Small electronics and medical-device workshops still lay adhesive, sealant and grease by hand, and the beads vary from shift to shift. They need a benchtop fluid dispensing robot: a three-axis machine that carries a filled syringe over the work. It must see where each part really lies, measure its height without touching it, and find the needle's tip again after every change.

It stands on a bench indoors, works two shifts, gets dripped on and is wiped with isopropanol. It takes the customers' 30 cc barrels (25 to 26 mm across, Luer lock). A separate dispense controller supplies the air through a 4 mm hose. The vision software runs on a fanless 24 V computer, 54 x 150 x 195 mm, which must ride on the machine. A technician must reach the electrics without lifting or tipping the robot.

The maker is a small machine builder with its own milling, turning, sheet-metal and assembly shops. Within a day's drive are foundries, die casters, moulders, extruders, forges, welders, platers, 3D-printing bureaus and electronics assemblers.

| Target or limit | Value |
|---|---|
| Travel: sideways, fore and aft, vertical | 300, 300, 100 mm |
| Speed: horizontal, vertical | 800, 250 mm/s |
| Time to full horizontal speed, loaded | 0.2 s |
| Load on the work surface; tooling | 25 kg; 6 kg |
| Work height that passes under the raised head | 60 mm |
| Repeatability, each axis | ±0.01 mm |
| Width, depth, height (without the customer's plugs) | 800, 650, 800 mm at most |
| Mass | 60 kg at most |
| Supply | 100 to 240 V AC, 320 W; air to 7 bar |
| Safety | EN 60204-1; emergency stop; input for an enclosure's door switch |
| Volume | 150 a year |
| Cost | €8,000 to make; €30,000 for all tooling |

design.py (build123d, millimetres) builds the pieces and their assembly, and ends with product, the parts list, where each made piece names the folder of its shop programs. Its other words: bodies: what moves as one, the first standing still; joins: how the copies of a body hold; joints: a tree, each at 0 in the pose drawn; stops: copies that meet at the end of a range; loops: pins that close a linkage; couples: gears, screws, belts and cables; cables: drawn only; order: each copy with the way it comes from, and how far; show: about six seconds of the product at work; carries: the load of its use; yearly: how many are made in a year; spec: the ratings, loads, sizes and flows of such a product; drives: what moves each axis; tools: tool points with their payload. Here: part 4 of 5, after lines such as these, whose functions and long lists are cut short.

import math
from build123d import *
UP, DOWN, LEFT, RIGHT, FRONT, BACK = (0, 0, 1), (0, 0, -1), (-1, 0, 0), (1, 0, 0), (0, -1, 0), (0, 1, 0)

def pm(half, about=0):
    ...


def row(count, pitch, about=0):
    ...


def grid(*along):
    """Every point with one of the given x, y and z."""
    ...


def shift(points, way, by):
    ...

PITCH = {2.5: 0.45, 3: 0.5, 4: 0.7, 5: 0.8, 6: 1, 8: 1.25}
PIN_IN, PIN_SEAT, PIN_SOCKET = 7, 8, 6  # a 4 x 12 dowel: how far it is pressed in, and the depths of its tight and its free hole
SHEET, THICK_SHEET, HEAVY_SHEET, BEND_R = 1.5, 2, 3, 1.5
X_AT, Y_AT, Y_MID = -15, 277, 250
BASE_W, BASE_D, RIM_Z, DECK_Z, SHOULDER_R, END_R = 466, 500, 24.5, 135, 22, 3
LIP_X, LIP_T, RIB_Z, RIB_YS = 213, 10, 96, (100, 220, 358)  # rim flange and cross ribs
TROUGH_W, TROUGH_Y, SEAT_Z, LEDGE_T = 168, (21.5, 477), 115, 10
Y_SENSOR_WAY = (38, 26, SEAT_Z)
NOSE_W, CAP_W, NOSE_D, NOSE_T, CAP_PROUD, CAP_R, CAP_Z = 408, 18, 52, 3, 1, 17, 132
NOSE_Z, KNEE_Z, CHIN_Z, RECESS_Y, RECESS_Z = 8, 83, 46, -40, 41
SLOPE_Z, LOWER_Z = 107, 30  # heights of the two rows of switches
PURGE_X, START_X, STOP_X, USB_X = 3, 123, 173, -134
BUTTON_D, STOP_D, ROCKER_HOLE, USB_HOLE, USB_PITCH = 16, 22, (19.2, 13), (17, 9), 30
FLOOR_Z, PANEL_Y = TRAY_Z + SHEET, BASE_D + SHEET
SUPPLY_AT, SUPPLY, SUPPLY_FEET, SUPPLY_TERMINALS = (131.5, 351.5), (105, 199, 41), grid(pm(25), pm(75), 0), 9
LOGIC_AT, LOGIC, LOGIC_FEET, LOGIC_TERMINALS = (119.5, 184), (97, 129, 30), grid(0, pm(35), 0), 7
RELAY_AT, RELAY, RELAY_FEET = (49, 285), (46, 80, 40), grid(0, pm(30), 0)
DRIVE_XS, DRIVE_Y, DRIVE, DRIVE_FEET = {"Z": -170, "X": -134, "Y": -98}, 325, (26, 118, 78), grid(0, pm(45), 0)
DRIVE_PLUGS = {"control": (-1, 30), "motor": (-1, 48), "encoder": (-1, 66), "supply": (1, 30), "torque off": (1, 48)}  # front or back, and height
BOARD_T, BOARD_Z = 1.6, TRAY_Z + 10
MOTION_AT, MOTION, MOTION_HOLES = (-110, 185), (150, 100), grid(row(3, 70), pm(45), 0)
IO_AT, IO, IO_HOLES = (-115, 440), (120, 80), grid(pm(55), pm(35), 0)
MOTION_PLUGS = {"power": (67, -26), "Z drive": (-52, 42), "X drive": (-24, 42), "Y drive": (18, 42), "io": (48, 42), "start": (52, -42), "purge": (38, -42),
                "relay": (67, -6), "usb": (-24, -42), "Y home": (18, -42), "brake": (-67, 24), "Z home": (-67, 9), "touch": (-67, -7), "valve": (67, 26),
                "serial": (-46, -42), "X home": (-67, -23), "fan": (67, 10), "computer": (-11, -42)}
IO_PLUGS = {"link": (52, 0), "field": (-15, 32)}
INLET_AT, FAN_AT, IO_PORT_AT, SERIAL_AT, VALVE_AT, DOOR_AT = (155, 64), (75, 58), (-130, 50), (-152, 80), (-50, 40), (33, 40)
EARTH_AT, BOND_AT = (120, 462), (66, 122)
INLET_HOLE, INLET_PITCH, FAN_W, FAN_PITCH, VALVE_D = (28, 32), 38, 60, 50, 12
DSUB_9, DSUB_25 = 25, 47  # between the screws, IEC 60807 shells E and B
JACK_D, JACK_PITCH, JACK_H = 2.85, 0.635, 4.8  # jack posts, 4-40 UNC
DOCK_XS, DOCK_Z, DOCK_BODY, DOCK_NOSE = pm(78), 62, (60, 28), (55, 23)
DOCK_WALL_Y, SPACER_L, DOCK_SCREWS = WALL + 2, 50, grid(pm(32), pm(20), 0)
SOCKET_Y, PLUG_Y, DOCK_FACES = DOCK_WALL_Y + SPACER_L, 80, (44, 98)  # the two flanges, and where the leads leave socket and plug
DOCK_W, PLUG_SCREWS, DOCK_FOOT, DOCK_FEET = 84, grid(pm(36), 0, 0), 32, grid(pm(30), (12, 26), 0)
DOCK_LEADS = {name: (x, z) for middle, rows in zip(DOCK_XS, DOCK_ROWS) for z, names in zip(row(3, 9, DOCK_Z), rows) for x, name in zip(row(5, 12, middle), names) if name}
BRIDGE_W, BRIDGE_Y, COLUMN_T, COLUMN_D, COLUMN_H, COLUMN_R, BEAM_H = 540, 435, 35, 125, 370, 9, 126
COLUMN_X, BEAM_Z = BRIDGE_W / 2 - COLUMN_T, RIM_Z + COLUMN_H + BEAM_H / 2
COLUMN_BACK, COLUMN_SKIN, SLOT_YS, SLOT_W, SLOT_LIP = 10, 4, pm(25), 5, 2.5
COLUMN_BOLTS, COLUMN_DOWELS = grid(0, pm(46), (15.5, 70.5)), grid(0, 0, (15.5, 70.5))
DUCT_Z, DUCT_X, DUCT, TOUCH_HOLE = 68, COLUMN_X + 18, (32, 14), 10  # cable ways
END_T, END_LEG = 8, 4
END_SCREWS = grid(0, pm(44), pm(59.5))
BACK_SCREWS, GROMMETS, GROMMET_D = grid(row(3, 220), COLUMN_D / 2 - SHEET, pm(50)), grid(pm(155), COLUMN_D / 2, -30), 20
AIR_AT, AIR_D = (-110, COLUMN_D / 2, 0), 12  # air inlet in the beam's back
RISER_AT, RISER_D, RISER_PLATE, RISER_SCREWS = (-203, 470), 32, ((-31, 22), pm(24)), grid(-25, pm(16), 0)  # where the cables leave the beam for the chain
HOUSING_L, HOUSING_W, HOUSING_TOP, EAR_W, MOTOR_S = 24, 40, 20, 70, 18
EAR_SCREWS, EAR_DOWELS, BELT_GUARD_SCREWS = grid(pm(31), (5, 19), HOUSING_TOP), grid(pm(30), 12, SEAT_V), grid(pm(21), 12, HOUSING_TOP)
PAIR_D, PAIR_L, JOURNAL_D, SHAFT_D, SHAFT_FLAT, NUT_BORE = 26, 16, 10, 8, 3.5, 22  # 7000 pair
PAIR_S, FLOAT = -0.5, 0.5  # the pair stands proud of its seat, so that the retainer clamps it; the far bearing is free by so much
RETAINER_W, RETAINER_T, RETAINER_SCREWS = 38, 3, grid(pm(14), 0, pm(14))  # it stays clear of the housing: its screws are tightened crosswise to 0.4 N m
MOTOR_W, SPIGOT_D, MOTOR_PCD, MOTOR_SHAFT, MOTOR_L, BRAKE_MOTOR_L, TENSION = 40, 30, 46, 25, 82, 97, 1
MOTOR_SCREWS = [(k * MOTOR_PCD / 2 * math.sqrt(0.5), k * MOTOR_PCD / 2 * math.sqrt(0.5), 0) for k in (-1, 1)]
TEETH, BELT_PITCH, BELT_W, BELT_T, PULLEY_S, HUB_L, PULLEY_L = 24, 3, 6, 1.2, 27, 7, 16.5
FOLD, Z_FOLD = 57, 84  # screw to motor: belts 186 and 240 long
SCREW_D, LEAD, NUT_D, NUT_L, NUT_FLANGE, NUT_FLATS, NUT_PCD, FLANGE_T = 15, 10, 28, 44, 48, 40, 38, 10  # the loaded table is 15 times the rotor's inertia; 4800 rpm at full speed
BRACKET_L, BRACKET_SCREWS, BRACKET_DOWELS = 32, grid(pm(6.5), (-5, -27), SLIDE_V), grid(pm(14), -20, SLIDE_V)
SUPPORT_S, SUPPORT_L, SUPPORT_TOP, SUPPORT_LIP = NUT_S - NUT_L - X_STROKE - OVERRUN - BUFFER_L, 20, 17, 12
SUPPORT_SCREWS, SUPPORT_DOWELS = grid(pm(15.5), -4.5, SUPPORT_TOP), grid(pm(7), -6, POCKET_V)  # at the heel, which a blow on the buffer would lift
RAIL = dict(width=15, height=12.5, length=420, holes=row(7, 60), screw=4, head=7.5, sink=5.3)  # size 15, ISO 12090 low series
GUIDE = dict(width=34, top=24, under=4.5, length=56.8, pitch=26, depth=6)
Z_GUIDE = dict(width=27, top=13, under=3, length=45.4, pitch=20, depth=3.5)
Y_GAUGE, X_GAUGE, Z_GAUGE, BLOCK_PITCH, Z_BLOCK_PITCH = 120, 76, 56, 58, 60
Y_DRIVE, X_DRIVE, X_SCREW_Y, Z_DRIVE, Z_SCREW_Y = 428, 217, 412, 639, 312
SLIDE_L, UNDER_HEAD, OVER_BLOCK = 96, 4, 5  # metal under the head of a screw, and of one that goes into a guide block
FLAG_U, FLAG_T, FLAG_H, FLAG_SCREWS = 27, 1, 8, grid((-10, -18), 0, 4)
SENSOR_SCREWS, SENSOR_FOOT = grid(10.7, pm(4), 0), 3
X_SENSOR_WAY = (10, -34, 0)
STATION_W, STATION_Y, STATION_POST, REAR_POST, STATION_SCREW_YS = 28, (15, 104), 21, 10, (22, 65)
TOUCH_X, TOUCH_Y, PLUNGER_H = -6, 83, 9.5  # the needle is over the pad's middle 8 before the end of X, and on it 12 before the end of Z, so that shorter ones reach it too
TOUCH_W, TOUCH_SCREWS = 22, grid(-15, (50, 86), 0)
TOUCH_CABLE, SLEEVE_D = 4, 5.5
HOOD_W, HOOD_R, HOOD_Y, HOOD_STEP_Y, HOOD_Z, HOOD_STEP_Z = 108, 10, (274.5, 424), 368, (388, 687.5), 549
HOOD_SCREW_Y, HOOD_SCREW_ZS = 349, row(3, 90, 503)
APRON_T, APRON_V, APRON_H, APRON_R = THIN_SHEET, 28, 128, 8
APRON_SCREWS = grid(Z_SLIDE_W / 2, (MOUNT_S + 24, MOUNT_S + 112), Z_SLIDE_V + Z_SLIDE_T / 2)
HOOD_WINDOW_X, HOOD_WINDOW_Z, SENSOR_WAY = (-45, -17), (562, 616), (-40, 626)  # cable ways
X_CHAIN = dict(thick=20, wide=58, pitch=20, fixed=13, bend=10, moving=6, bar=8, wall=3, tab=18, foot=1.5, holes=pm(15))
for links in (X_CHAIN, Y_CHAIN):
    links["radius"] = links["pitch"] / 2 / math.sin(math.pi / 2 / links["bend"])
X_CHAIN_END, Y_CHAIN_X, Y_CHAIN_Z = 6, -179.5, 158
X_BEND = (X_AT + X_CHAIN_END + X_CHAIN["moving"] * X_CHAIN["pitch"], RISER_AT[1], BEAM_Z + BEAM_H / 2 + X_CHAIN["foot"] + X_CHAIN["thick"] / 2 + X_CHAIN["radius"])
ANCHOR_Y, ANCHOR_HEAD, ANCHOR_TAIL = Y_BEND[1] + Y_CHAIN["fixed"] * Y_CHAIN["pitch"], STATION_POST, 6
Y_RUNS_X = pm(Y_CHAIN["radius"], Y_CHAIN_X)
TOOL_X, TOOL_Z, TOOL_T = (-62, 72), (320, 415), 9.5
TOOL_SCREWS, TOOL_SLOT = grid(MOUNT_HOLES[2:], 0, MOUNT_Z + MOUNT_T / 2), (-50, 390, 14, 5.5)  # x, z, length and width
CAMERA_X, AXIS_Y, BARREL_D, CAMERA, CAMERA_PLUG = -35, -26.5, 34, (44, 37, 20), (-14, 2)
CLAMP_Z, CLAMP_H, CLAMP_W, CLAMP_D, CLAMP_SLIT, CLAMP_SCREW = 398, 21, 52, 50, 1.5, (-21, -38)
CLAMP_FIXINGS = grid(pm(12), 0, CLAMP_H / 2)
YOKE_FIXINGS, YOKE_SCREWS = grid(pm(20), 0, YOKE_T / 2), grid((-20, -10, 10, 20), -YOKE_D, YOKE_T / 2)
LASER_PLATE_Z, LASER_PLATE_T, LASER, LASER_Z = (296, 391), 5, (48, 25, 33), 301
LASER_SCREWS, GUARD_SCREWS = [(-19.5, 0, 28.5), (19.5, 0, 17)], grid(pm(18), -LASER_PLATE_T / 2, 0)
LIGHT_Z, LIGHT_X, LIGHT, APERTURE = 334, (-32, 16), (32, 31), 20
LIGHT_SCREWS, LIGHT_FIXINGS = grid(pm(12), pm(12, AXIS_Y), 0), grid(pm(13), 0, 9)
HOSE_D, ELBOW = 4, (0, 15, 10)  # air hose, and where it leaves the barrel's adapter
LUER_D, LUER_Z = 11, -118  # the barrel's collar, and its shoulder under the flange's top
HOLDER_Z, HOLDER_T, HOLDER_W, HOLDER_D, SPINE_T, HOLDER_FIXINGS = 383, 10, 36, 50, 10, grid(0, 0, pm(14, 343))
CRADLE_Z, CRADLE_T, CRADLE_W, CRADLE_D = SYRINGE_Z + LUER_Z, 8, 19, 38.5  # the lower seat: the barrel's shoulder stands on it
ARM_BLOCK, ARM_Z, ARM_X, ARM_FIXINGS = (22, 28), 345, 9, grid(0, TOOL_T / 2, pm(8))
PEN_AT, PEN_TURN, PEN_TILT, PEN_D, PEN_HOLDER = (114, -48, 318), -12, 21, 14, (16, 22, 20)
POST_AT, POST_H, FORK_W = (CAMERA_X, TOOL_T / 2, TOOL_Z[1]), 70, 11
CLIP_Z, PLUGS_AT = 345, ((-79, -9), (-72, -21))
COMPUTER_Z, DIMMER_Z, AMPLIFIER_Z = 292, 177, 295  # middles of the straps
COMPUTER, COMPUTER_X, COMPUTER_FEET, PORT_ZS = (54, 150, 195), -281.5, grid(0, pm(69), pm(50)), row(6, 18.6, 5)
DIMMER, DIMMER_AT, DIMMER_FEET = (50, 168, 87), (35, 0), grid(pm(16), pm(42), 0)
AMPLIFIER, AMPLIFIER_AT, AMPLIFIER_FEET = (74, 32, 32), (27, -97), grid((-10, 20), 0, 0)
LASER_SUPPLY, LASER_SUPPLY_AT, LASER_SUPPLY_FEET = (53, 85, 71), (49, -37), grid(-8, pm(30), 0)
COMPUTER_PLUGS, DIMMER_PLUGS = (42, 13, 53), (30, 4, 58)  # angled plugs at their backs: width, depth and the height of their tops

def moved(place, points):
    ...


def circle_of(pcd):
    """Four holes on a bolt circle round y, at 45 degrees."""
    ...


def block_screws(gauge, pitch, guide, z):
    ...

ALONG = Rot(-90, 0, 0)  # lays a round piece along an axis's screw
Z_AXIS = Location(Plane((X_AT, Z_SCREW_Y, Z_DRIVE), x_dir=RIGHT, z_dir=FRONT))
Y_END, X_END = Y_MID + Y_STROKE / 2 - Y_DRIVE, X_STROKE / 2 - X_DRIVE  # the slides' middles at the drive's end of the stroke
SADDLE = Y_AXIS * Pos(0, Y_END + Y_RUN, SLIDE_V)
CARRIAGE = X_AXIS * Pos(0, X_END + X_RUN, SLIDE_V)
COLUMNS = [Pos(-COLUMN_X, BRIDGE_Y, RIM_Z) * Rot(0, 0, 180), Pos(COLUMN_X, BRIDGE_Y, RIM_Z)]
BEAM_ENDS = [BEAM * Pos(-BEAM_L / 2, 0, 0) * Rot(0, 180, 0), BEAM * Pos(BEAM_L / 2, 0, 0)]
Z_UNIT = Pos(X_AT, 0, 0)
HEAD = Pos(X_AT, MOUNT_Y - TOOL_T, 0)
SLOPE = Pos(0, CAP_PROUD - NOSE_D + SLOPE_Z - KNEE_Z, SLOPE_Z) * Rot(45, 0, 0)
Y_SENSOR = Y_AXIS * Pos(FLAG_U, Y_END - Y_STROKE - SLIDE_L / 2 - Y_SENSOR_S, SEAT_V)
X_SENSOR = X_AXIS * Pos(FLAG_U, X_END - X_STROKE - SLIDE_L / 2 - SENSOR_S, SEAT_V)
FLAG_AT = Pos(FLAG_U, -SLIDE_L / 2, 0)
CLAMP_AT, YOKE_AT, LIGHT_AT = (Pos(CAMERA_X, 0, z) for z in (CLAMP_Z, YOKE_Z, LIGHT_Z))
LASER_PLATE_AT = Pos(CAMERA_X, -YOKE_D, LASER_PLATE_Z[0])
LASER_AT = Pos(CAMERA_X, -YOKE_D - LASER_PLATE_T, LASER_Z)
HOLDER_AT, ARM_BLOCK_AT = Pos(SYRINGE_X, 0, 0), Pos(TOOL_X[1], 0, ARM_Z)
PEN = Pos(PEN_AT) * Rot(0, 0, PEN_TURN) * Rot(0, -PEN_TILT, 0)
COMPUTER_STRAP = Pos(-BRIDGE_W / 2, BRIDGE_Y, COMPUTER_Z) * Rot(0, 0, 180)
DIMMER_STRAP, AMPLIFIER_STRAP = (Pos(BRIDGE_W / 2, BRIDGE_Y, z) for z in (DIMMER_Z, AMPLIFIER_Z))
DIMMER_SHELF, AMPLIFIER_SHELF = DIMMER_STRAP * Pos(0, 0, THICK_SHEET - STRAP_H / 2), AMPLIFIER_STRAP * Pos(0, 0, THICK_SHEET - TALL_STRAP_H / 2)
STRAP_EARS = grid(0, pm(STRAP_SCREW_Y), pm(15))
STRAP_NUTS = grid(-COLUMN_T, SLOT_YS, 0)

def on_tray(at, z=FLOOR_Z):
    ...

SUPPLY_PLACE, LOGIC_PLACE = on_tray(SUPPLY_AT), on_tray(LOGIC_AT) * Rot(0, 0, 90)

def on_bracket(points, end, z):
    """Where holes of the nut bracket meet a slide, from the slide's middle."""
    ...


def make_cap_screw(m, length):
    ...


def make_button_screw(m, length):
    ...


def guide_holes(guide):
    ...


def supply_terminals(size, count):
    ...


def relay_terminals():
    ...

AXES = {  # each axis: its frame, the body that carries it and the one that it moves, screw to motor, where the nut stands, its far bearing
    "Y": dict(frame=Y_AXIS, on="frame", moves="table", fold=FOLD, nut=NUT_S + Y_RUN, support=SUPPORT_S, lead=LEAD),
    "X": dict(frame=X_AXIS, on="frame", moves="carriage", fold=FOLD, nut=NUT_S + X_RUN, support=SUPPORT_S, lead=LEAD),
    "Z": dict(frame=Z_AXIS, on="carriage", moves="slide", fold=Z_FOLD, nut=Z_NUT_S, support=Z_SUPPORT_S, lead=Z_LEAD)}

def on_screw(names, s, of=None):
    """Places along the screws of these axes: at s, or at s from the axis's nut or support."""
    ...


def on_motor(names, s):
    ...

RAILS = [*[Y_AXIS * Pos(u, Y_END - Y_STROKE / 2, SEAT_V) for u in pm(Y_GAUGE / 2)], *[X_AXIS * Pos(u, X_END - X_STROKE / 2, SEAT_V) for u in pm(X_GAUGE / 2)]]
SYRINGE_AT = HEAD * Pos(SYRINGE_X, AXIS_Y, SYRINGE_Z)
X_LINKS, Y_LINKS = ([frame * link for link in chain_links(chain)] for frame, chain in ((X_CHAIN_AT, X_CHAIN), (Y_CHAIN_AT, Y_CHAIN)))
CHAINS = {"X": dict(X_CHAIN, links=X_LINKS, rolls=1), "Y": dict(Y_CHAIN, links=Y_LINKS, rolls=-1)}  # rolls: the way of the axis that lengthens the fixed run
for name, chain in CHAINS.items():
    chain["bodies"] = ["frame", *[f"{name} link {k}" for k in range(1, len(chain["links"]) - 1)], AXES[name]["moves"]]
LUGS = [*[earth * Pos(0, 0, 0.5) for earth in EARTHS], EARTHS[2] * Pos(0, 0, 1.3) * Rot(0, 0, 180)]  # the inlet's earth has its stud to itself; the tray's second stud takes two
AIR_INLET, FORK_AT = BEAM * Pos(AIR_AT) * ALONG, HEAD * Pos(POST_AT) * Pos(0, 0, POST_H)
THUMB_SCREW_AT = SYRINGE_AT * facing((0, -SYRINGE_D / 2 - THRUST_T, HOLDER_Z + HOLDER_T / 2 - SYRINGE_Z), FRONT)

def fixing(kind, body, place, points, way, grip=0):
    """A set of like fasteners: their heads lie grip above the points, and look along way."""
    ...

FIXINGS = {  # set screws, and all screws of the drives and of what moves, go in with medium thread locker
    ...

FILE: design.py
    "hood left": fixing("Button screw M3x6", "carriage", Z_UNIT, grid(-HOOD_W / 2, HOOD_SCREW_Y, HOOD_SCREW_ZS[:-1]), LEFT),
    "hood right": fixing("Button screw M3x6", "carriage", Z_UNIT, grid(HOOD_W / 2, HOOD_SCREW_Y, HOOD_SCREW_ZS), RIGHT),
    "tool plate": fixing("Cap screw M5x16", "slide", HEAD, TOOL_SCREWS, FRONT, -5.5),
    "clamp": fixing("Cap screw M4x16", "slide", HEAD * CLAMP_AT, CLAMP_FIXINGS, BACK, TOOL_T),
    "camera": fixing("Cap screw M3x20", "slide", HEAD * CLAMP_AT, [(*CLAMP_SCREW, CLAMP_H / 2)], FRONT),
    "yoke": fixing("Cap screw M4x16", "slide", HEAD * YOKE_AT, YOKE_FIXINGS, BACK, TOOL_T),
    "laser plate": fixing("Cap screw M3x10", "slide", HEAD * YOKE_AT, YOKE_SCREWS, FRONT, LASER_PLATE_T),
    "laser": fixing("Button screw M3x30", "slide", HEAD * LASER_AT, LASER_SCREWS, FRONT, LASER[1]),
    "guard": fixing("Cap screw M2.5x8", "slide", HEAD * LASER_PLATE_AT, GUARD_SCREWS, DOWN, HEAVY_SHEET),
    "light": fixing("Button screw M3x6", "slide", HEAD * LIGHT_AT, LIGHT_SCREWS, UP, THICK_SHEET),
    "light bracket": fixing("Cap screw M3x8", "slide", HEAD * LIGHT_AT, LIGHT_FIXINGS, FRONT, THICK_SHEET),
    "holder": fixing("Cap screw M4x12", "slide", HEAD * HOLDER_AT, HOLDER_FIXINGS, FRONT, UNDER_HEAD),
    "syringe": fixing("Thumb screw", "slide", THUMB_SCREW_AT, [(0, 0, 0)], UP),
    "collar": fixing("Soft set screw", "slide", HEAD * HOLDER_AT, [(0, AXIS_Y, CRADLE_Z - CRADLE_T / 2)], FRONT, LUER_D / 2 + 6),
    "arm block": fixing("Cap screw M4x25", "slide", HEAD * ARM_BLOCK_AT, ARM_FIXINGS, RIGHT, ARM_BLOCK[0] - 4),
    "pen": fixing("Set screw M4x5", "slide", HEAD * PEN, [(0, 0, 0)], DOWN, PEN_D / 2 - 0.02 + 5),
    "fork": fixing("Button screw M4x10", "slide", FORK_AT, [(0, 0, 0)], UP, HEAVY_SHEET),
    "clip": fixing("Cap screw M3x8", "slide", HEAD, [(TOOL_X[0], TOOL_T / 2, CLIP_Z - 10)], LEFT, 2.5),
    "computer": fixing("Button screw M4x8", "frame", COMPUTER_STRAP, COMPUTER_FEET, LEFT),
    "dimmer": fixing("Button screw M3x6", "frame", DIMMER_SHELF * Pos(DIMMER_AT), DIMMER_FEET, DOWN, THICK_SHEET),
    "amplifier": fixing("Button screw M3x6", "frame", AMPLIFIER_SHELF, moved(Pos(AMPLIFIER_AT), AMPLIFIER_FEET) + moved(Pos(LASER_SUPPLY_AT), LASER_SUPPLY_FEET), DOWN, THICK_SHEET),
}
for side, column, end in zip(("left", "right"), COLUMNS, BEAM_ENDS):
    FIXINGS[f"{side} dowels"] = fixing("Dowel 6x16", "frame", column, COLUMN_DOWELS, RIGHT, -9)
    FIXINGS[f"{side} column"] = fixing("Cap screw M8x25", "frame", column, COLUMN_BOLTS, RIGHT, COLUMN_BACK)
    FIXINGS[f"{side} plugs"] = fixing("Hole plug 14", "frame", column, COLUMN_BOLTS, RIGHT, COLUMN_T)
    FIXINGS[f"{side} cap"] = fixing("Button screw M3x16", "frame", end, END_SCREWS, RIGHT, END_T)
for side, way in (("left", LEFT), ("right", RIGHT)):
    FIXINGS[f"{side} apron"] = fixing("Button screw M3x6", "slide", Z_AXIS, [(way[0] * u, s, v) for u, s, v in APRON_SCREWS], way, APRON_T)
for unit, strap in (("computer", COMPUTER_STRAP), ("dimmer", DIMMER_STRAP), ("amplifier", AMPLIFIER_STRAP)):
    FIXINGS[f"{unit} strap"] = fixing("Button screw M4x8", "frame", strap, STRAP_NUTS, LEFT, THICK_SHEET)
    FIXINGS[f"{unit} ears"] = fixing("Button screw M4x6", "frame", strap, STRAP_EARS, LEFT, THICK_SHEET)
    FIXINGS[f"{unit} nuts"] = fixing("Clinch nut M4", "frame", strap, STRAP_EARS, RIGHT, THICK_SHEET)
for name, slide, gauge, end, sensor, rails, over_block, screw in (("Y", SADDLE, Y_GAUGE, Y_END, Y_SENSOR, RAILS[:2], OVER_BLOCK, "Cap screw M4x10"),
                                                                  ("X", CARRIAGE, X_GAUGE, X_END, X_SENSOR, RAILS[2:], UNDER_HEAD, "Cap screw M4x8")):
    frame, moves, support = AXES[name]["frame"], AXES[name]["moves"], on_screw(name, 0, "support")[0]
    holes = [p for r in rails for p in moved(frame.inverse() * r, grid(0, RAIL["holes"], 0))]
    FIXINGS[f"{name} rails"] = fixing("Cap screw M4x16", "frame", frame, holes, UP, RAIL["height"] - RAIL["sink"])
    FIXINGS[f"{name} housing"] = fixing("Cap screw M4x25", "frame", frame, EAR_SCREWS, UP)
    FIXINGS[f"{name} support"] = fixing("Cap screw M5x55", "frame", support, SUPPORT_SCREWS, UP)
    FIXINGS[f"{name} dowels"] = fixing("Dowel 4x12", "frame", frame, EAR_DOWELS + shift(SUPPORT_DOWELS, BACK, SUPPORT_S), UP, -PIN_IN)
    FIXINGS[f"{name} sensor"] = fixing("Cap screw M2.5x8", "frame", sensor, SENSOR_SCREWS, UP, SENSOR_FOOT)
    FIXINGS[f"{name} flange"] = fixing("Cap screw M5x20", moves, on_screw(name, 0, "nut")[0], circle_of(NUT_PCD), BACK)
    FIXINGS[f"{name} blocks"] = fixing(screw, moves, slide, block_screws(gauge, BLOCK_PITCH, GUIDE, 0), UP, over_block)
    FIXINGS[f"{name} bracket"] = fixing("Cap screw M4x12", moves, slide, on_bracket(BRACKET_SCREWS, end, 0), UP, UNDER_HEAD)
    FIXINGS[f"{name} bracket dowels"] = fixing("Dowel 4x12", moves, slide, on_bracket(BRACKET_DOWELS, end, 0), UP, -PIN_IN)
    FIXINGS[f"{name} flag"] = fixing("Cap screw M3x6", moves, slide * FLAG_AT, FLAG_SCREWS, FRONT, FLAG_T)
for name, axis in AXES.items():
    FIXINGS[f"{name} retainer"] = fixing("Button screw M3x8", axis["on"], axis["frame"], RETAINER_SCREWS, FRONT, RETAINER_T - PAIR_S)
    FIXINGS[f"{name} motor"] = fixing("Cap screw M4x12", axis["on"], on_motor(name, MOTOR_S)[0] * ALONG, MOTOR_SCREWS, UP, HOUSING_L - MOTOR_S)
    for shaft, place in (("screw", on_screw(name, PULLEY_S)), ("rotor", on_motor(name, PULLEY_S))):
        FIXINGS[f"{name} {shaft} pulley"] = fixing("Set screw M4x5", f"{name} {shaft}", place[0], [(SHAFT_FLAT, HUB_L / 2, 0)], RIGHT, 5)

COUNTS = {}
for fasteners in FIXINGS.values():
    first = COUNTS.get(fasteners["kind"], 0)
    COUNTS[fasteners["kind"]] = first + len(fasteners["spots"])
    fasteners["names"] = [f"{fasteners['kind']}-{first + k + 1}" for k in range(len(fasteners["spots"]))]


def placed(piece, places):
    return [place * piece for place in places]


def fitted(kind, piece):
    return placed(piece, [spot for fasteners in FIXINGS.values() if fasteners["kind"] == kind for spot in fasteners["spots"]])


def cap_screws(m, length):
    return fitted(f"Cap screw M{m}x{length}", make_cap_screw(m, length))


def button_screws(m, length):
    return fitted(f"Button screw M{m}x{length}", make_button_screw(m, length))


def along(places):
    return [place * ALONG for place in places]


# ---------------------------------------------------------------- cables

BLACK, GREY, EARTH = "black rubber", "#8fa3b0 rubber", "#7fb030 rubber"


def station(body, point, way):
    return [body, [round(v, 2) for v in point], [round(v, 3) for v in way.normalized()]]


def laid(body, d, points):
    """Straight runs through corners that are rounded to a little over three diameters, or to a corner's fourth number."""
    at = [Vector(p[:3]) for p in points]
    stations = [station(body, at[0], at[1] - at[0])]
    for k in range(1, len(at) - 1):
        before, after = at[k] - at[k - 1], at[k + 1] - at[k]
        reach = (points[k][3] if len(points[k]) > 3 else 3.3 * d) * math.tan(math.radians(before.get_angle(after)) / 2)
        for point, way in ((at[k] - before.normalized() * reach, before), (at[k] + after.normalized() * reach, after)):
            if (point - Vector(stations[-1][1])).length > 0.5:
                stations.append(station(body, point, way))
    return stations + [station(body, at[-1], at[-1] - at[-2])] * ((at[-1] - Vector(stations[-1][1])).length > 0.5)


def hanging(body, points, first=None, last=None, x=X_AT):
    """A free loop through points, whose x counts from the middle of the Z unit."""
    at = [Vector(p) + Vector(x, 0, 0) for p in points]
    ways = [(b - a).normalized() for a, b in zip(at, at[1:])]
    ways = [Vector(first) if first else ways[0], *[a + b for a, b in zip(ways, ways[1:])], Vector(last) if last else ways[-1]]
    return [station(body, p, w) for p, w in zip(at, ways)]


def cable(d, finish, *runs):
    return {"d": d, "finish": finish, "through": [s for run in runs for s in run]}


def fixed_cable(d, finish, *points):
    return cable(d, finish, laid("frame", d, points))


def from_plug(name, high, board=MOTION_AT, plugs=MOTION_PLUGS):
    x, y = board[0] + plugs[name][0], board[1] + plugs[name][1]
    return [(x, y, BOARD_Z + BOARD_T + 7), (x, y, high)]


def at_drive(name, plug, out=0):
    """A plug of a drive, or a point so far out from it."""
    end, high = DRIVE_PLUGS[plug]
    return (DRIVE_XS[name], DRIVE_Y + end * (DRIVE[1] / 2 + 6 + out), FLOOR_Z + high)


def from_dock(name, y, *xs):
    """From a dock straight to y, forward in the base or back on the tray, and from there across to an x."""
    x, z = DOCK_LEADS[name]
    return [(x, DOCK_FACES[y > SOCKET_Y], z), *grid((x, *xs), y, z)]


def down_to(terminal, z):
    """From a height down onto a terminal."""
    return [(*terminal[:2], z), terminal]


def up_column(x, lane, z, top=BEAM_Z - 41):
    """From along the base's side wall through the duct and up the column."""
    duct = math.copysign(DUCT_X, x)
    return [(x, BRIDGE_Y + lane, max(z, DUCT_Z - 3)), (duct, BRIDGE_Y + lane, DUCT_Z), (duct, BRIDGE_Y + lane, top)]


def dock_to_column(name, y, x, lane, *top):
    return [*from_dock(name, y, x), *up_column(x, lane, DOCK_LEADS[name][1], *top)]


def under_motor(y, z, way=1):
    """Leads that cross the tray dip at its middle, so that they pass under the Y motor when the tray is drawn out."""
    return [(-55, y, z), (-28, y, 22), (28, y, 22), (55, y, z)][::way]


CHAIN_LANES = row(9, 5, RISER_AT[1])


def through_chain(name, lane=0):
    """Through the middle of every second link, and of the last."""
    chain = CHAINS[name]
    last = len(chain["links"]) - 1
    return [station(chain["bodies"][k], (chain["links"][k] * Pos(chain["pitch"] / 2, lane, 0)).position, Plane(chain["links"][k]).x_dir) for k in (*range(0, last - 1, 2), last)]


def over_beam(k, d, start):
    """From start, up through the beam's top and round the X chain in lane k."""
    y, (low, high), mouth = CHAIN_LANES[k], pm(X_CHAIN["radius"], X_BEND[2]), X_LINKS[0].position.X
    riser = (RISER_AT[0] + (4 if k % 2 else -4), (y + RISER_AT[1]) / 2)
    return (laid("frame", d, [*start, (*riser, start[-1][2]), (*riser, low), (mouth - 15, y, low), (mouth, y, low)])
            + through_chain("X", y - RISER_AT[1]) + [station("carriage", (X_AT - 25, y, high), Vector(LEFT))])


def into_z_unit(k, d, x, z, *end):
    y, high = CHAIN_LANES[k], X_BEND[2] + X_CHAIN["radius"]
    return laid("carriage", d, [(X_AT - 35, y, high), (X_AT - 54, y, high), (X_AT - 54, y, high - 25), (X_AT + x, y, z), *[(X_AT + p[0], *p[1:]) for p in end]])


def to_clamp(k, dx, dy):
    """From the chain's end round to the P-clip on the Z cover."""
    y, x, z = CHAIN_LANES[k], dx - HOOD_W / 2 - 9, HOOD_SCREW_ZS[-1]
    loop = hanging("carriage", [(-38, y, X_BEND[2] + X_CHAIN["radius"]), (x - 4, y - 28, 652), (x - 2, 405, 638 - dy)], LEFT, (0, -0.85, -0.53))
    return loop + [station("carriage", (X_AT + x, HOOD_SCREW_Y + 13 + dy, z + dz), Vector(DOWN)) for dz in (7, -7)]


def through_back(side, dx, dz, inside, outside):
    x, z = side * GROMMETS[1][0] + dx, BEAM_Z + GROMMETS[1][2] + dz
    return [(x, outside, z), (x, inside, z)]


def down_to_plug(grommet, x, top):
    """From outside a grommet along the beam, down behind the column, and over into an angled plug."""
    start, y, z = grommet[0]
    lane, level = start + math.copysign(COLUMN_X + COLUMN_T / 2 - GROMMETS[1][0], start), top + 33 + z - BEAM_Z - GROMMETS[1][2]
    return [(lane, y, z), (lane, y, level), (x, y, level), (x, y, top)]


def down_to_unit(grommet, x, back):
    """The same way, and forward into a unit's back."""
    return [*down_to_plug(grommet, x, back.Z), (x, back.Y, back.Z)]


def tray_leads():
    """All that is wired on the tray, up to the docks' plugs."""
    supply, logic = moved(SUPPLY_PLACE, supply_terminals(SUPPLY, SUPPLY_TERMINALS)), moved(LOGIC_PLACE, supply_terminals(LOGIC, LOGIC_TERMINALS))
    relay = moved(on_tray(RELAY_AT), relay_terminals())
    relay_front, relay_back, power = relay[::2], relay[1::2], from_plug("power", 0)[0]
    inlet_lug, _, dock_lug, _, supply_lug = (moved(lug, [(16, 0, 1.8)])[0] for lug in LUGS)
    cables = [
        # mains, earth and 24 V
        fixed_cable(6, BLACK, *from_dock("mains", 150), (SUPPLY_AT[0], 200, DOCK_Z), (SUPPLY_AT[0], 400, DOCK_Z), (INLET_AT[0], 432, INLET_AT[1]), (INLET_AT[0], PANEL_Y - 45, INLET_AT[1])),
        fixed_cable(6, BLACK, *from_dock("switched", 200), *down_to(supply[1], 71)),
        fixed_cable(6, BLACK, *down_to(supply[2], 80)[::-1], *down_to(logic[6], 80)),
        fixed_cable(2.5, EARTH, (INLET_AT[0] - 13.7, 488, 52), (EARTH_AT[0], 488, 52), (EARTH_AT[0], 488, inlet_lug[2]), inlet_lug),
        fixed_cable(2.5, EARTH, *from_dock("earth", BOND_AT[1]), (DOCK_LEADS["earth"][0] + 2, *dock_lug[1:]), dock_lug),
        fixed_cable(2.5, EARTH, supply_lug, *grid(40, (BOND_AT[1], 238), supply_lug[2]), *grid(supply[0][0], 238, (supply_lug[2], 60)), *down_to(supply[0], 60)),
        fixed_cable(3.5, "red rubber", *down_to(logic[3], 51)[::-1], (55, logic[3][1], 51), (25, power[1], 29), (power[0] + 5, power[1], 29)),
        *[fixed_cable(3.5, "red rubber", *from_dock(f"{unit} 24 V", 118), *down_to(terminal, DOCK_LEADS[f"{unit} 24 V"][1])) for unit, terminal in zip(("computer", "dimmer", "laser"), logic)],
        # safety relay
        fixed_cable(4, GREY, *from_dock("stop", 215), *down_to(relay_front[4], 71)),
        fixed_cable(3, GREY, *from_dock("reset", 150), *down_to(relay_front[2], 64)),
        fixed_cable(3, GREY, (DOOR_AT[0], PANEL_Y - 14, DOOR_AT[1]), (DOOR_AT[0], 470, DOOR_AT[1]), (relay_back[4][0], 440, 80), *down_to(relay_back[4], 80)),
        fixed_cable(3, GREY, *from_plug("relay", 45), (-27, 200, 45), (-27, 230, 22), *grid(relay_front[0][0], 230, (22, 64)), *down_to(relay_front[0], 64)),
        # motion board to the docks, the I/O board, the panel and the fan
        *[fixed_cable(d, finish, *from_dock(name, 114), *from_plug(name, z)[::-1]) for name, d, finish, z in (
            ("computer", 2.5, GREY, 41), ("usb", 4, BLACK, 52), ("purge", 4, GREY, 50), ("Y home", 2.5, GREY, 40),
            ("X home", 2.5, GREY, 62), ("Z home", 2.5, BLACK, 62), ("brake", 3, BLACK, 62), ("touch", TOUCH_CABLE, GREY, 49))],
        fixed_cable(3, GREY, *from_dock("start", 124), *under_motor(124, 45, -1)[1:], *from_plug("start", 45)[::-1]),
        fixed_cable(3, GREY, *from_plug("io", 52), *from_plug("link", 52, IO_AT, IO_PLUGS)[::-1]),
        fixed_cable(5, GREY, *from_plug("field", IO_PORT_AT[1], IO_AT, IO_PLUGS), (IO_PORT_AT[0], BASE_D - 9, IO_PORT_AT[1])),
        fixed_cable(3, GREY, *from_plug("serial", 88), (SERIAL_AT[0], 420, 88), (SERIAL_AT[0], 450, SERIAL_AT[1]), (SERIAL_AT[0], BASE_D - 9, SERIAL_AT[1])),
        fixed_cable(3, GREY, *from_plug("valve", 72), (VALVE_AT[0], 440, 72), (VALVE_AT[0], 470, VALVE_AT[1]), (VALVE_AT[0], PANEL_Y - 14, VALVE_AT[1])),
        *[fixed_cable(1.6, finish, *shift([*from_plug("fan", 52), (-36, 215, 52), (-36, 440 - by, 52), (-24, 450 - by, 22), (FAN_AT[0] - 27, 450 - by, 22), *grid(FAN_AT[0] - 27, (470, BASE_D - 15), 45)], RIGHT, by))
          for finish, by in (("red rubber", -1), (BLACK, 1))],
    ]
    for k, name in enumerate("YXZ"):  # each drive: 48 V from the supply, both torque-off channels from the relay, step and direction from the board, motor and encoder to the dock
        power_y, safe_y, power, safe = 405 + 6 * k, 423 + 4 * k, at_drive(name, "supply"), at_drive(name, "torque off")
        cables += [fixed_cable(4, "red rubber", *down_to(supply[6 + k], 72)[::-1], (supply[6 + k][0], power_y, 72), (55, power_y, 72), *under_motor(power_y, power[2], -1)[1:], (power[0], power_y, power[2]), power),
                   fixed_cable(3, GREY, *down_to(relay_back[k], 70)[::-1], *grid(relay_back[k][0], safe_y, (70, 22)), *under_motor(safe_y, safe[2], -1)[2:], (safe[0], safe_y, safe[2]), safe),
                   fixed_cable(3.5, GREY, *from_plug(f"{name} drive", at_drive(name, "control")[2]), at_drive(name, "control", 13), at_drive(name, "control")),
                   *[fixed_cable(4.5, finish, *from_dock(f"{name} {plug}", 118), at_drive(name, plug, 20), at_drive(name, plug)) for plug, finish in (("motor", "orange rubber"), ("encoder", GREY))]]
    return cables

def harness():
    """All that stays with the base, from the docks' sockets on."""
    purge, stop, start, reset = moved(SLOPE, [(PURGE_X - 7.25, 0, -20), (STOP_X - 10.25, 0, -28), *grid((START_X + 3, START_X - 2), 0, -24)])
    motor_s, pc_x, pc_z = MOTOR_S - MOTOR_L - 8, row(5, 8, COMPUTER_X - COMPUTER[0] / 2), COMPUTER_Z + COMPUTER_PLUGS[2]
    y_motor, x_motor = (moved(place, grid(pm(9), 0, 0)) for place in on_motor("YX", motor_s))
    dimmer, laser = (DIMMER_SHELF * Pos(DIMMER_AT) * Pos(0, 0, DIMMER_PLUGS[2])).position, (AMPLIFIER_SHELF * Pos(LASER_SUPPLY_AT) * Pos(0, LASER_SUPPLY[1] / 2, 50)).position
    risers = [(y + RISER_AT[1]) / 2 for y in CHAIN_LANES]
    dimmer_in, laser_in, height_in = through_back(1, -3, 3, 462, 521), through_back(1, 3, 3, 467, 515), through_back(1, 0, 0, 476, 510)
    light_out, laser_out = through_back(1, -3, -3, risers[4], 521), through_back(1, 3, -3, risers[5], 515)
    computer_in, height_out, link_out = through_back(-1, 0, 3.5, 480, 516), through_back(-1, 4.5, 3.2, 476, 519.5), through_back(-1, -4.5, 3.2, 484, 512.5)
    camera_out, pen_out = through_back(-1, 3, -2, risers[6], 521), through_back(-1, -3, -2, risers[7], 516)
    nose_lug, base_lug = (moved(lug, [(16, 0, 1.8)])[0] for lug in LUGS[1::2])
    air, elbow = (AIR_INLET * Pos(0, 0, -12)).position, (Pos(-X_AT, 0, 0) * SYRINGE_AT * Pos(ELBOW)).position
    pen_end, pen_way = (HEAD * PEN * Pos(30, 0, 0)).position - Vector(X_AT, 0, 0), Plane(PEN).x_dir
    cables = [
        # mains, earth, switches and USB socket; the mains ends in sleeved push-on terminals
        *[fixed_cable(6, BLACK, *from_dock(name, 22, x), *grid(x, (2, RECESS_Y + 22), LOWER_Z)) for name, x in zip(("mains", "switched"), pm(4, STOP_X))],
        fixed_cable(2.5, EARTH, *from_dock("earth", 22, 130), (130, nose_lug[1], 40), (130, *nose_lug[1:]), nose_lug),
        fixed_cable(2.5, EARTH, *from_dock("base earth", 32), (30, 32, 68), (30, *base_lug[1:]), base_lug),
        fixed_cable(4, GREY, *from_dock("stop", 15, 140), (140, *stop[1:]), stop),
        fixed_cable(3, GREY, *from_dock("start", 13, start[0]), start),
        fixed_cable(3, GREY, *from_dock("reset", 15, reset[0]), reset),
        fixed_cable(4, GREY, *from_dock("purge", 16, -126), (-126, *purge[1:]), purge),
        fixed_cable(4, BLACK, *from_dock("usb", 22, USB_X), *grid(USB_X, (2, RECESS_Y + NOSE_T + 22), LOWER_Z)),
        # computer: RS-232 to the motion board, and from the laser's terminal unit
        fixed_cable(2.5, GREY, *dock_to_column("computer", 28, -188, 12), (-200, 480, 424), *link_out[::-1], *down_to_plug(link_out, pc_x[4], pc_z)),
        fixed_cable(2.5, GREY, *down_to_unit(height_in, laser.X, laser)[::-1], *height_in, *height_out[::-1], *down_to_plug(height_out, pc_x[1], pc_z)),
        # Y and X: motor, encoder and home sensor
        *[fixed_cable(4.5, finish, *from_dock(name, 28, plug[0]), (plug[0], plug[1] - 40, plug[2]), plug) for name, finish, plug in zip(("Y motor", "Y encoder"), ("orange rubber", GREY), y_motor)],
        fixed_cable(2.5, GREY, *from_dock("Y home", Y_SENSOR_WAY[1], Y_SENSOR_WAY[0]), (*Y_SENSOR_WAY[:2], SEAT_Z + 10), *moved(Y_SENSOR, [(5, -3, 10)])),
        *[fixed_cable(4.5, finish, *from_dock(name, 11.75), *grid((-58 + 6 * k, x), 11.75, 99 - 6 * k), (x, 70, DUCT_Z + 3), *up_column(x, lane, DUCT_Z + 3),
                      (200, BRIDGE_Y + lane, BEAM_Z - 41), (95 + 10 * k, 460, BEAM_Z - 41), (95 + 10 * k, *x_motor[k][1:]), x_motor[k])
          for k, name, finish, x, lane in ((0, "X motor", "orange rubber", 208, -9), (1, "X encoder", GREY, 203, -4.5))],
        fixed_cable(2.5, GREY, *dock_to_column("X home", 29, -192, 9.3, BEAM_Z - FLAG_U - X_SENSOR_WAY[0]), *moved(X_SENSOR, [(*X_SENSOR_WAY[:2], 9), (5, -3, 8)])),
        # touch switch, through the Y chain
        cable(TOUCH_CABLE, GREY, laid("frame", TOUCH_CABLE, [*dock_to_column("touch", 14, -205, 0, Y_CHAIN_Z), *grid(Y_RUNS_X[0], (BRIDGE_Y, ANCHOR_Y), Y_CHAIN_Z)]),
              through_chain("Y"), laid("table", TOUCH_CABLE, grid(Y_RUNS_X[1], [Y_AT + STATION_Y[0] + y for y in (0, STATION_POST + 4)], Y_CHAIN_Z))),
        # Z: home sensor, brake, motor and encoder, through the X chain
        cable(2.5, BLACK, over_beam(0, 2.5, dock_to_column("Z home", 24, -196, 6.5)),
              into_z_unit(0, 2.5, SENSOR_WAY[0], 608, (SENSOR_WAY[0], 405, 608), (SENSOR_WAY[0], 385, SENSOR_WAY[1]), (SENSOR_WAY[0], 347, SENSOR_WAY[1]), (-6.7, 347, SENSOR_WAY[1]))),
        cable(3, BLACK, over_beam(1, 3, dock_to_column("brake", 19, -200, 3.5)), into_z_unit(1, 3, -25, 583, (-25, Z_SCREW_Y + Z_FOLD + 14, 583))),
        *[cable(4.5, BLACK, over_beam(2 + k, 4.5, dock_to_column(name, 28 - 6 * k, -192 - 6 * k, lane)), into_z_unit(2 + k, 4.5, -25, z, (-25, Z_SCREW_Y + Z_FOLD + 14, z)))
          for k, name, lane, z in ((0, "Z motor", -4.5, 596), (1, "Z encoder", -9, 570))],
        # 24 V for computer, dimmer and laser
        *[fixed_cable(3.5, "red rubber", *dock_to_column(f"{unit} 24 V", 28, x, lane, back[0][2] - 8), *way, *back[::-1], *end)
          for unit, x, lane, way, back, end in (
              ("computer", 189, 9, [(200, 484, 423)], computer_in, down_to_plug(computer_in, pc_x[2], pc_z)),
              ("dimmer", 193.5, 4.5, [], dimmer_in, down_to_plug(dimmer_in, dimmer.X + 10, dimmer.Z)),
              ("laser", 198, 0, [], laser_in, down_to_unit(laser_in, laser.X + 10, laser)))],
        # head: the dimmer's lead goes behind the camera to the splitter, which feeds the light and takes the camera's strobe line; laser, camera and pen camera
        cable(3.5, GREY, over_beam(4, 3.5, [*down_to_plug(light_out, dimmer.X - 10, dimmer.Z)[::-1], *light_out]), to_clamp(4, -3.3, -3.3),
              hanging("carriage", [(-66, 354, 500), (-65, 340, 399), (-66, 325, 324), (-70, 317, 283), (-72, 303, 266), (-72, 290, 285), (-70, 296, 349), (-80, 300, 399)]),
              hanging("slide", [(-106, 300, 436), (-119, 300, 476), (-113, 294, 505), (-94, 278, 516), (-70, 257, 503), (-50, 253, 478), (-46, 253.5, 456), (-58, 253.5, 438), (-72, 244, 420), (-74, 237, CLIP_Z + 46)], (-0.5, 0, 0.87), DOWN)),
        cable(3, BLACK, hanging("slide", [(-18, 236.5, 445), (-15, 238, 490), (-20, 246, 510), (-26, 254, 490), (-29, 253.5, 455), (-40, 253.5, 431), (-60, 251, 424), (-69, 241, 410), (-70, 235, CLIP_Z + 46)], UP, DOWN)),
        cable(3, BLACK, hanging("slide", [(-72, 236, CLIP_Z), (-86, 236, 333), (-97, 233, 322), (-86, 230.5, 316), (-73, 230.5, LIGHT_Z - 4)], DOWN, RIGHT)),
        cable(4, BLACK, over_beam(5, 4, [*down_to_unit(laser_out, laser.X - 10, laser)[::-1], *laser_out]), to_clamp(5, -3.3, 3.3),
              hanging("carriage", [(-66, 360, 500), (-69, 340, 398), (-73, 315, 332), (-74, 293, 283), (-77, 273, 261)], None, FRONT), hanging("slide", [(-80, 253, 286), (-79, 248, CLIP_Z)], None, UP)),
        cable(4, BLACK, hanging("slide", [(-79, 248, CLIP_Z + 63), (-80, 234, 428), (-68, 202, 434), (-40, 190, 419), (-25, 185, 385), (-23, 182.5, LASER_Z + LASER[2] + 3)], UP, DOWN)),
        cable(5, GREY, over_beam(6, 5, [*down_to_plug(camera_out, pc_x[0], pc_z)[::-1], *camera_out]), to_clamp(6, 3.3, -3.3),
              hanging("carriage", [(-60, 352, 520), (-59, 340, 437), (-58, 320, 342), (-56, 306, 285), (-54, 288, 262), (-54, 272, 285), (-64, 281, 331)]),
              hanging("slide", [(-76, 290, 385), (-88, 300, 433), (-94, 300, 481), (-88, 282, 521), (-73, 258, 533), (-55, 238, 519), (-49, 232.5, 494), (-49, 232.5, 477)], None, DOWN)),
        cable(5, GREY, over_beam(7, 5, [*down_to_plug(pen_out, pc_x[3], pc_z)[::-1], *pen_out]), to_clamp(7, 3.3, 3.3),
              hanging("carriage", [(-60, 362, 480), (-61, 345, 385)]),
              hanging("slide", [(-40, 322, 340), (20, 305, 336), (64, 292, 362), (83, 270, 406), (110, 250, 439), (151, 230, 456), (182, 215, 445), (190, 205, 407), (174, 200, 364), tuple(pen_end)], (0.7, -0.3, -0.4), tuple(-pen_way))),
        cable(HOSE_D, "clear", over_beam(8, HOSE_D, [tuple(air), (air.X, 465, air.Z)]), to_clamp(8, 0, 0),
              hanging("carriage", [(-63, 360, 500), (-63, 350, 410), (-63, 333, 335), (-63, 318, 290), (-63, 302, 272), (-63, 286, 292)]),
              hanging("slide", [(-63, 279, 345), (-62, 271, 400)]), laid("slide", HOSE_D, shift([(-60, 270, 420), (-60, 270, elbow.Z), (elbow.X, 270, elbow.Z), tuple(elbow)], RIGHT, X_AT))),
        # amplifier to its supply and terminals
        cable(4, "#50545a rubber", hanging("frame", [(246, 338, 274), (228, 340, 295), (246, 346, 317), (275.5, 348, 312)], LEFT, RIGHT, 0)),
        cable(6, BLACK, hanging("frame", [(334, 338, 282), (362, 341, 287), (379, 344, 306), (364, 347, 323), (345.5, 348, 325)], RIGHT, LEFT, 0)),
    ]
    return cables


# ---------------------------------------------------------------- product

WHITE, COLUMN_GREY, SILVER, MATT_BLACK = "#eceef2 paint", "#9c9ea6 paint", "#d3d6db aluminium", "#2c2f33 paint"
BAR, PROFILE, STEEL_SHEET = "aluminium 6061-T6", "aluminium 6063-T6", "steel DC01"


def made(material, finish, *names):
    return {name: {"folder": name.lower().replace(" ", "_"), "material": material, "finish": finish} for name in names}


def bought(what, material, finish, grams, *threads):
    return {"bought": what, "material": material, "finish": finish, "grams": grams, **({"threads": [t for some in threads for t in some]} if threads else {})}


def threads(points, way, m, length, male=False, pitch=None):
    """Threads that start at the points of a face that looks along way."""
    return [{"male": male, "d": m, "pitch": pitch or PITCH[m], "from": list(p), "to": list(q)} for p, q in zip(points, shift(points, way, -length))]


def copies(name, *numbers):
    return [f"{name}-{n}" for n in numbers]


def ones(*names):
    return [f"{name}-1" for name in names]


ZERO = [(0, 0, 0)]
LOCK_THREAD = threads([(0, 0, PULLEY_S)], UP, JOURNAL_D, PULLEY_S - PAIR_L + 2, True, 1)
GUIDE_15, GUIDE_12 = "linear guide size 15, rail 420 with two preloaded blocks", "miniature linear guide size 12, rail 225 with two blocks"
SCREW_15, SCREW_12 = "ball screw 15 x 10, grade C5, nut rated for 5000 rpm, ends machined", "ball screw 12 x 5, grade C5, ends machined"
SERVO, BRAKE_SERVO = "servo motor 48 V 100 W 0.32 N m, up to 5000 rpm, with 17-bit encoder", "servo motor 48 V 50 W 0.16 N m with 17-bit encoder and 24 V power-off brake 0.32 N m"
PAIR, PC, PURGE, START = "angular contact bearing pair 7000 DF", "fanless computer 24 V 25 W", "push button 16 mm round 24 V", "push button 16 mm rectangular, 2 NO, 24 V"
STOP, ROCKER, DIMMER_UNIT = "emergency stop button 22 mm, 2 NC, 24 V", "rocker switch 2-pole 250 V 10 A", "light dimmer 24 V 10 W with strobe input"
ARM, CAMERA_UNIT, AMPLIFIER_UNIT, BARREL = "jointed arm with locking knob", "CCD camera 5 V 2 W with C-mount lens", "laser amplifier 24 V 2 W", "syringe barrel 30 cc with piston"
PATCHED = ("M3x6", "M4x6", "M4x8", "M4x10")  # button screws that clamp thin sheet stretch too little to stay tight; their patch is nylon, which harms no plastic case
ARM_STUDS = (threads(moved(ARM_BLOCK_AT, [(ARM_X, 0, 0)]), FRONT, 6, 7.5, True), threads(moved(PEN, [(0, 0, PEN_HOLDER[2])]), tuple(Plane(PEN).z_dir), 6, 7.5, True))

PIECES = {
    **made("aluminium A356", WHITE, "Base"),
    **made(PROFILE, WHITE, "Nose panel"),
    **made(PROFILE, COLUMN_GREY, "Column", "Beam cap"),
    **made(PROFILE, SILVER, "Beam", "Beam cover"),
    **made("ABS", "#777b83 plastic", "Left nose cap", "Right nose cap"),
    **made(BAR, SILVER, "Drive housing", "Z drive housing", "End support", "Z end support", "Nut bracket", "Z nut bracket", "Saddle", "Table", "Carriage", "Backplate", "Z slide", "Tool mount",
           "Tool plate", "Camera clamp", "Laser yoke", "Laser plate", "Syringe holder", "Arm block", "Pen holder", "Station block", "Chain anchor"),
    **made("aluminium 5052-H32", WHITE, "Z cover", "Z lid"),
    **made(STEEL_SHEET, WHITE, "Y cover", "Apron"),
    **made(STEEL_SHEET, COLUMN_GREY, "Beam back", "Column sole"),
    **made(STEEL_SHEET, "zinc steel", "Tray", "Tray runner", "Dock bracket"),
    **made("structural steel S355", "zinc steel", "Bearing retainer"),
    **made(STEEL_SHEET, "zinc steel", "Belt guard", "Home flag", "Y home flag", "Z home flag", "Light bracket", "Laser guard"),
    **made(STEEL_SHEET, MATT_BLACK, "Chain bracket", "Riser plate", "Cable fork", "Strap", "Tall strap", "Computer plate", "Dimmer shelf", "Amplifier shelf"),
    **made("stainless steel 303", "stainless steel", "Touch pad"),
    **made("FR4", "green", "Motion board", "IO board"),
    "Foot": bought("rubber foot 28 x 24.5 with M6 stud", "rubber", "black rubber", 22, threads(ZERO, DOWN, 6, LIP_T, True)),
    "Rail": bought(GUIDE_15, "steel", "steel", 525),
    "Guide block": bought(GUIDE_15, "steel", "steel", 150, threads(guide_holes(GUIDE), UP, 4, GUIDE["depth"])),
    "Z rail": bought(GUIDE_12, "steel", "steel", 146),
    "Z guide block": bought(GUIDE_12, "steel", "steel", 54, threads(guide_holes(Z_GUIDE), UP, 3, Z_GUIDE["depth"])),
    "Ball screw": bought(SCREW_15, "steel", "steel", 520, LOCK_THREAD),
    "Ball nut": bought(SCREW_15, "steel", "steel", 200),
    "Z ball screw": bought(SCREW_12, "steel", "steel", 160, LOCK_THREAD),
    "Z ball nut": bought(SCREW_12, "steel", "steel", 135),
    "Thrust bearing outer": bought(PAIR, "steel", "steel", 29),
    "Thrust bearing inner": bought(PAIR, "steel", "steel", 13),
    "End bearing outer": {"bought": "BEARING 608"},
    "End bearing inner": {"bought": "BEARING 608"},
    "Z end bearing outer": {"bought": "BEARING 688"},
    "Z end bearing inner": {"bought": "BEARING 688"},
    "Circlip": bought("circlip DIN 471 8 x 0.8", "spring steel", "blackened steel", 0.2),
    "Lock nut": bought("self-locking bearing nut M10 x 1", "steel", "blackened steel", 7, threads(ZERO, DOWN, JOURNAL_D, 10.5, pitch=1)),
    "Buffer": bought("self-adhesive urethane buffer ring 28 x 18 x 15", "TPU", "#d9a441 plastic", 6.5),
    "Z buffer": bought("self-adhesive urethane buffer ring 24 x 18 x 10", "TPU", "#d9a441 plastic", 2.4),
    "Servo motor": bought(SERVO, "aluminium", "#2a2c30 paint", 470, threads(MOTOR_SCREWS, UP, 4, 8)),
    "Motor shaft": bought(SERVO, "steel", "steel", 20),
    "Z servo motor": bought(BRAKE_SERVO, "aluminium", "#2a2c30 paint", 540, threads(MOTOR_SCREWS, UP, 4, 8)),
    "Z motor shaft": bought(BRAKE_SERVO, "steel", "steel", 20),
    "Pulley": bought("timing pulley 3GT, 24 teeth, bore 8", "aluminium", "aluminium", 14, threads([(9, 0, HUB_L / 2)], RIGHT, 4, 5)),
    "Belt": bought("timing belt 186-3GT-6", "rubber", BLACK, 3),
    "Z belt": bought("timing belt 240-3GT-6", "rubber", BLACK, 4),
    "Home sensor": bought("fork sensor 24 V NPN", "PBT", "black plastic", 3),
    "Touch switch": bought("tool setter switch 24 V", "aluminium", MATT_BLACK, 45, threads(TOUCH_SCREWS, UP, 2.5, 6), threads([(TOUCH_X, TOUCH_Y, PLUNGER_H + 3)], UP, 3, 3, True)),
    "X chain link": bought("energy chain link 58 x 20, pitch 20, bend radius 63", "PA6", "#33363b plastic", 5),
    "X chain fixed end": bought("energy chain end link 58 x 20 with pins and tie comb", "PA6", "#33363b plastic", 8),
    "X chain moving end": bought("energy chain end link 58 x 20 with holes and tie comb", "PA6", "#33363b plastic", 8),
    "Y chain link": bought("energy chain link 18 x 15, pitch 15, bend radius 43", "PA6", "#1e2023 plastic", 1.6),
    "Y chain fixed end": bought("energy chain end link 18 x 15 with pins", "PA6", "#1e2023 plastic", 2),
    "Y chain moving end": bought("energy chain end link 18 x 15 with holes", "PA6", "#1e2023 plastic", 2),
    "Purge switch": bought(PURGE, "PA6", "black plastic", 10, threads(ZERO, UP, BUTTON_D, 12, True, 1)),
    "Purge button": bought(PURGE, "PC", "#f2601c plastic", 1),
    "Start switch": bought(START, "PA6", "black plastic", 11, threads(ZERO, UP, BUTTON_D, 12, True, 1)),
    "Start button": bought(START, "PC", "#14913f plastic", 1),
    "Button ring nut": bought("ring nut M16 x 1", "PA6", "black plastic", 1, threads(ZERO, DOWN, BUTTON_D, 4, pitch=1)),
    "Stop switch": bought(STOP, "PA6", "black plastic", 35, threads(ZERO, UP, STOP_D, 12, True, 1)),
    "Stop mushroom": bought(STOP, "PA6", "#e0262b plastic", 8),
    "Stop collar": bought("yellow backing plate 45 for a 22 mm stop button", "PC", "#f5b02e plastic", 2),
    "Stop ring nut": bought("ring nut M22 x 1", "PA6", "black plastic", 2, threads(ZERO, DOWN, STOP_D, 5, pitch=1)),
    "Power switch": bought(ROCKER, "PA6", "black plastic", 7),
    "Power rocker": bought(ROCKER, "PC", "#e01818 plastic", 1),
    "USB socket": bought("panel socket USB A 5 V", "PVC", "black plastic", 10, threads(grid(pm(USB_PITCH / 2), 0, 0), UP, 3, 7)),
    "Power supply": bought("enclosed power supply 100-240 V AC to 48 V 336 W, 350% peak current for 5 s", "aluminium", "aluminium", 950, threads(SUPPLY_FEET, DOWN, 4, 6)),
    "Logic supply": bought("enclosed power supply 100-240 V AC to 24 V 100 W", "aluminium", "aluminium", 340, threads(LOGIC_FEET, DOWN, 3, 6)),
    "Safety relay": bought("two-channel safety relay 24 V, manual reset, contacts 6 A: two at once, two after 0.2 s", "PA6", "#e8c21c plastic", 210, threads(RELAY_FEET, DOWN, 3, 6)),
    "Servo drive": bought("servo drive 48 V, 5 A rated, 15 A peak, with two-channel safe torque off, dynamic brake and braking resistor", "aluminium", "#2a2c30 paint", 270, threads(DRIVE_FEET, DOWN, 3, 6)),
    "Dock socket": bought("floating blind-mate socket, 60 poles and leading earth, 250 V 10 A", "PBT", "#8d9096 plastic", 75),
    "Dock plug": bought("blind-mate plug, 60 poles and leading earth, 250 V 10 A", "PBT", "#8d9096 plastic", 70, threads(PLUG_SCREWS, UP, 4, 5)),
    "Dock spacer": bought("hex spacer M4 x 50, male and female", "steel", "zinc steel", 15, threads(ZERO, UP, 4, 6, True), threads([(0, 0, SPACER_L)], UP, 4, 10)),
    "Mains inlet": bought("IEC C14 inlet 250 V with T6.3 A fuse and filter", "PA6", "black plastic", 55),
    "Fan": bought("fan 60 x 15, 24 V 1.5 W", "PBT", "black plastic", 35),
    "IO socket": bought("D-sub 25 socket with 4-40 nuts", "steel", "steel", 14, threads(grid(pm(DSUB_25 / 2), 0, 0), UP, JACK_D, 4.5, pitch=JACK_PITCH)),
    "Serial socket": bought("D-sub 9 socket with 4-40 nuts", "steel", "steel", 7, threads(grid(pm(DSUB_9 / 2), 0, 0), UP, JACK_D, 4.5, pitch=JACK_PITCH)),
    "Jack post": bought("D-sub jack post 4-40", "brass", "chrome", 0.8, threads(ZERO, UP, JACK_D, 6, True, JACK_PITCH), threads([(0, 0, JACK_H)], UP, JACK_D, 3.5, pitch=JACK_PITCH)),
    "Dispenser socket": bought("round panel socket M12, 2 pins, 24 V", "brass", "chrome", 9, threads(ZERO, UP, VALVE_D, 14, True, 1)),
    "Door socket": bought("round panel socket M12, 4 pins, 24 V", "brass", "chrome", 9, threads(ZERO, UP, VALVE_D, 14, True, 1), threads([(0, 0, 11)], UP, VALVE_D, 9, True, 1)),
    "Door plug": bought("bridging plug M12, 4 pins", "PA6", "black plastic", 5, threads([(0, 0, 3)], DOWN, VALVE_D, 8, pitch=1)),
    "Air inlet": bought("bulkhead push-in union M12 x 1 for 4 mm hose, 10 bar", "brass", "chrome", 12, threads(ZERO, UP, AIR_D, 12, True, 1)),
    "Socket nut": bought("panel nut M12 x 1", "brass", "chrome", 2, threads(ZERO, DOWN, VALVE_D, 3, pitch=1)),
    "Earth stud": {"bought": "STUD M4x12"},
    "Earth washer": bought("toothed lock washer DIN 6797 A M4", "spring steel", "zinc steel", 0.1),
    "Earth lug": bought("earth ring terminal M4", "copper", "tin", 1),
    "Earth nut": {"bought": "ISO4032 M4"},
    "Slot nut": bought("slot nut M4 with sprung ball", "steel", "zinc steel", 3, threads(ZERO, UP, 4, 3.5)),
    "Cable clamp": bought("nylon P-clip 15", "PA6", "black plastic", 2),
    "Cable post": bought("hex spacer M4 x 70, male and female", "steel", "zinc steel", 22, threads(ZERO, UP, 4, 8, True), threads([(0, 0, POST_H)], UP, 4, 10)),
    "Camera": bought(CAMERA_UNIT, "aluminium", MATT_BLACK, 95),
    "Lens": bought(CAMERA_UNIT, "aluminium", "aluminium", 35),
    "Light": bought("coaxial LED light 24 V 2 W", "aluminium", "#1b1c1e paint", 85, threads(LIGHT_SCREWS, UP, 3, 6)),
    "Laser head": bought("laser height sensor head 24 V", "PBT", "#383c44 plastic", 60),
    "Syringe": bought(BARREL, "PP", "clear", 14),
    "Piston": bought(BARREL, "HDPE", "white plastic", 2),
    "Barrel adapter": bought("air adapter head for a 30 cc barrel, 7 bar", "POM", "#eef0f3 plastic", 8),
    "O-ring": {"bought": "ORING 19x2"},
    "Needle": bought("dispensing needle 20 gauge, Luer lock", "PP", "#d8dde2 plastic", 1),
    "Camera arm": bought(ARM, "aluminium", "#e4e2dc aluminium", 75, *ARM_STUDS),
    "Arm knob": bought(ARM, "PA6", "black plastic", 10),
    "Pen camera": bought("pen camera USB 5 V", "aluminium", "#3a3a44 paint", 30),
    "Plug clip": bought("nylon twin clip for 11 and 8", "PA6", "black plastic", 6),
    "Laser plug": bought("in-line plug and socket M8, 4 pins", "PA6", "black plastic", 14),
    "Light plug": bought("in-line plug and socket that splits 4 pins to 2 x 2", "PA6", "#f29c2c plastic", 5),
    "Computer": bought(PC, "steel", "#3b3f45 paint", 1150, threads(shift(COMPUTER_FEET, RIGHT, -BRIDGE_W / 2 - THICK_SHEET - COMPUTER_X), RIGHT, 4, 8)),
    "Computer fins": bought(PC, "aluminium", "#6a6f72 paint", 520),
    "Computer button": bought(PC, "PC", "#5fc46a plastic", 1),
    "Computer port": bought(PC, "steel", "steel", 2.5),
    "Upper plug": bought("D-sub 9 plug with ferrite", "PVC", "#e6dfd3 plastic", 45),
    "Lower plug": bought("D-sub 9 plug with serial adapter", "PVC", "#e6dfd3 plastic", 45),
    "Dimmer": bought(DIMMER_UNIT, "steel", "#2a2d33 paint", 650, threads(DIMMER_FEET, DOWN, 3, 6)),
    "Dimmer rocker": bought(DIMMER_UNIT, "PC", "#d83a30 plastic", 1),
    "Amplifier": bought(AMPLIFIER_UNIT, "PC", "#25272c plastic", 120, threads(AMPLIFIER_FEET, DOWN, 3, 6)),
    "Amplifier lid": bought(AMPLIFIER_UNIT, "PC", "#747a78 plastic", 6),
    "Laser supply": bought("laser terminal and supply unit 24 V 10 W", "PC", "#33373c plastic", 270, threads(LASER_SUPPLY_FEET, DOWN, 3, 6)),
    **{kind: {"bought": "ISO4762 " + kind.split()[-1]} for kind in COUNTS if kind.startswith("Cap screw")},
    **{kind: {"bought": "ISO7380 " + kind.split()[-1]} for kind in COUNTS if kind.startswith("Button screw")},
    **{f"Button screw {size}": {"bought": f"ISO7380 {size} with nylon thread lock patch, DIN 267-28"} for size in PATCHED},
    **{kind: {"bought": "ISO2338 " + kind.split()[-1]} for kind in COUNTS if kind.startswith("Dowel")},
    "Set screw M4x5": {"bought": "ISO4026 M4x5"},
    "Tapping screw": {"bought": "TAPPING 2.9x9.5"},
    **{kind: {"bought": "ISO4032 " + kind.split()[-1]} for kind in COUNTS if kind.startswith("Nut")},
    **{kind: {"bought": "CLINCH " + kind.split()[-1]} for kind in COUNTS if kind.startswith("Clinch nut")},
    "Standoff": {"bought": "STANDOFF M3x10"},
    "Thumb screw": bought("knurled thumb screw M4 x 10 with dog point", "stainless steel", "stainless steel", 4, threads(ZERO, DOWN, 4, 10, True)),
    "Thrust pad": bought("press-on thrust pad 9 for an M4 thumb screw", "POM", "white plastic", 0.2),
    "Soft set screw": bought("set screw M4 x 6 with nylon tip", "stainless steel", "stainless steel", 0.4, threads(ZERO, UP, 4, 6, True)),
    "Hole plug 11": bought("snap-in hole plug 11", "LDPE", "#b9bcc2 plastic", 0.3),
    "Hole plug 14": bought("snap-in hole plug 14", "LDPE", "black plastic", 0.4),
    "Grommet": bought("rubber grommet 20", "rubber", BLACK, 2),
    "Riser grommet": bought("rubber grommet 32", "rubber", BLACK, 2),
    "Window grommet": bought("oblong rubber grommet 28 x 54", "rubber", BLACK, 2),
    "Cable bush": bought("strain-relief grommet 10 for a 4 mm cable", "rubber", BLACK, 1),
    "Cable sleeve": bought("strain-relief grommet 5.5 for a 4 mm cable", "rubber", BLACK, 0.4),
}
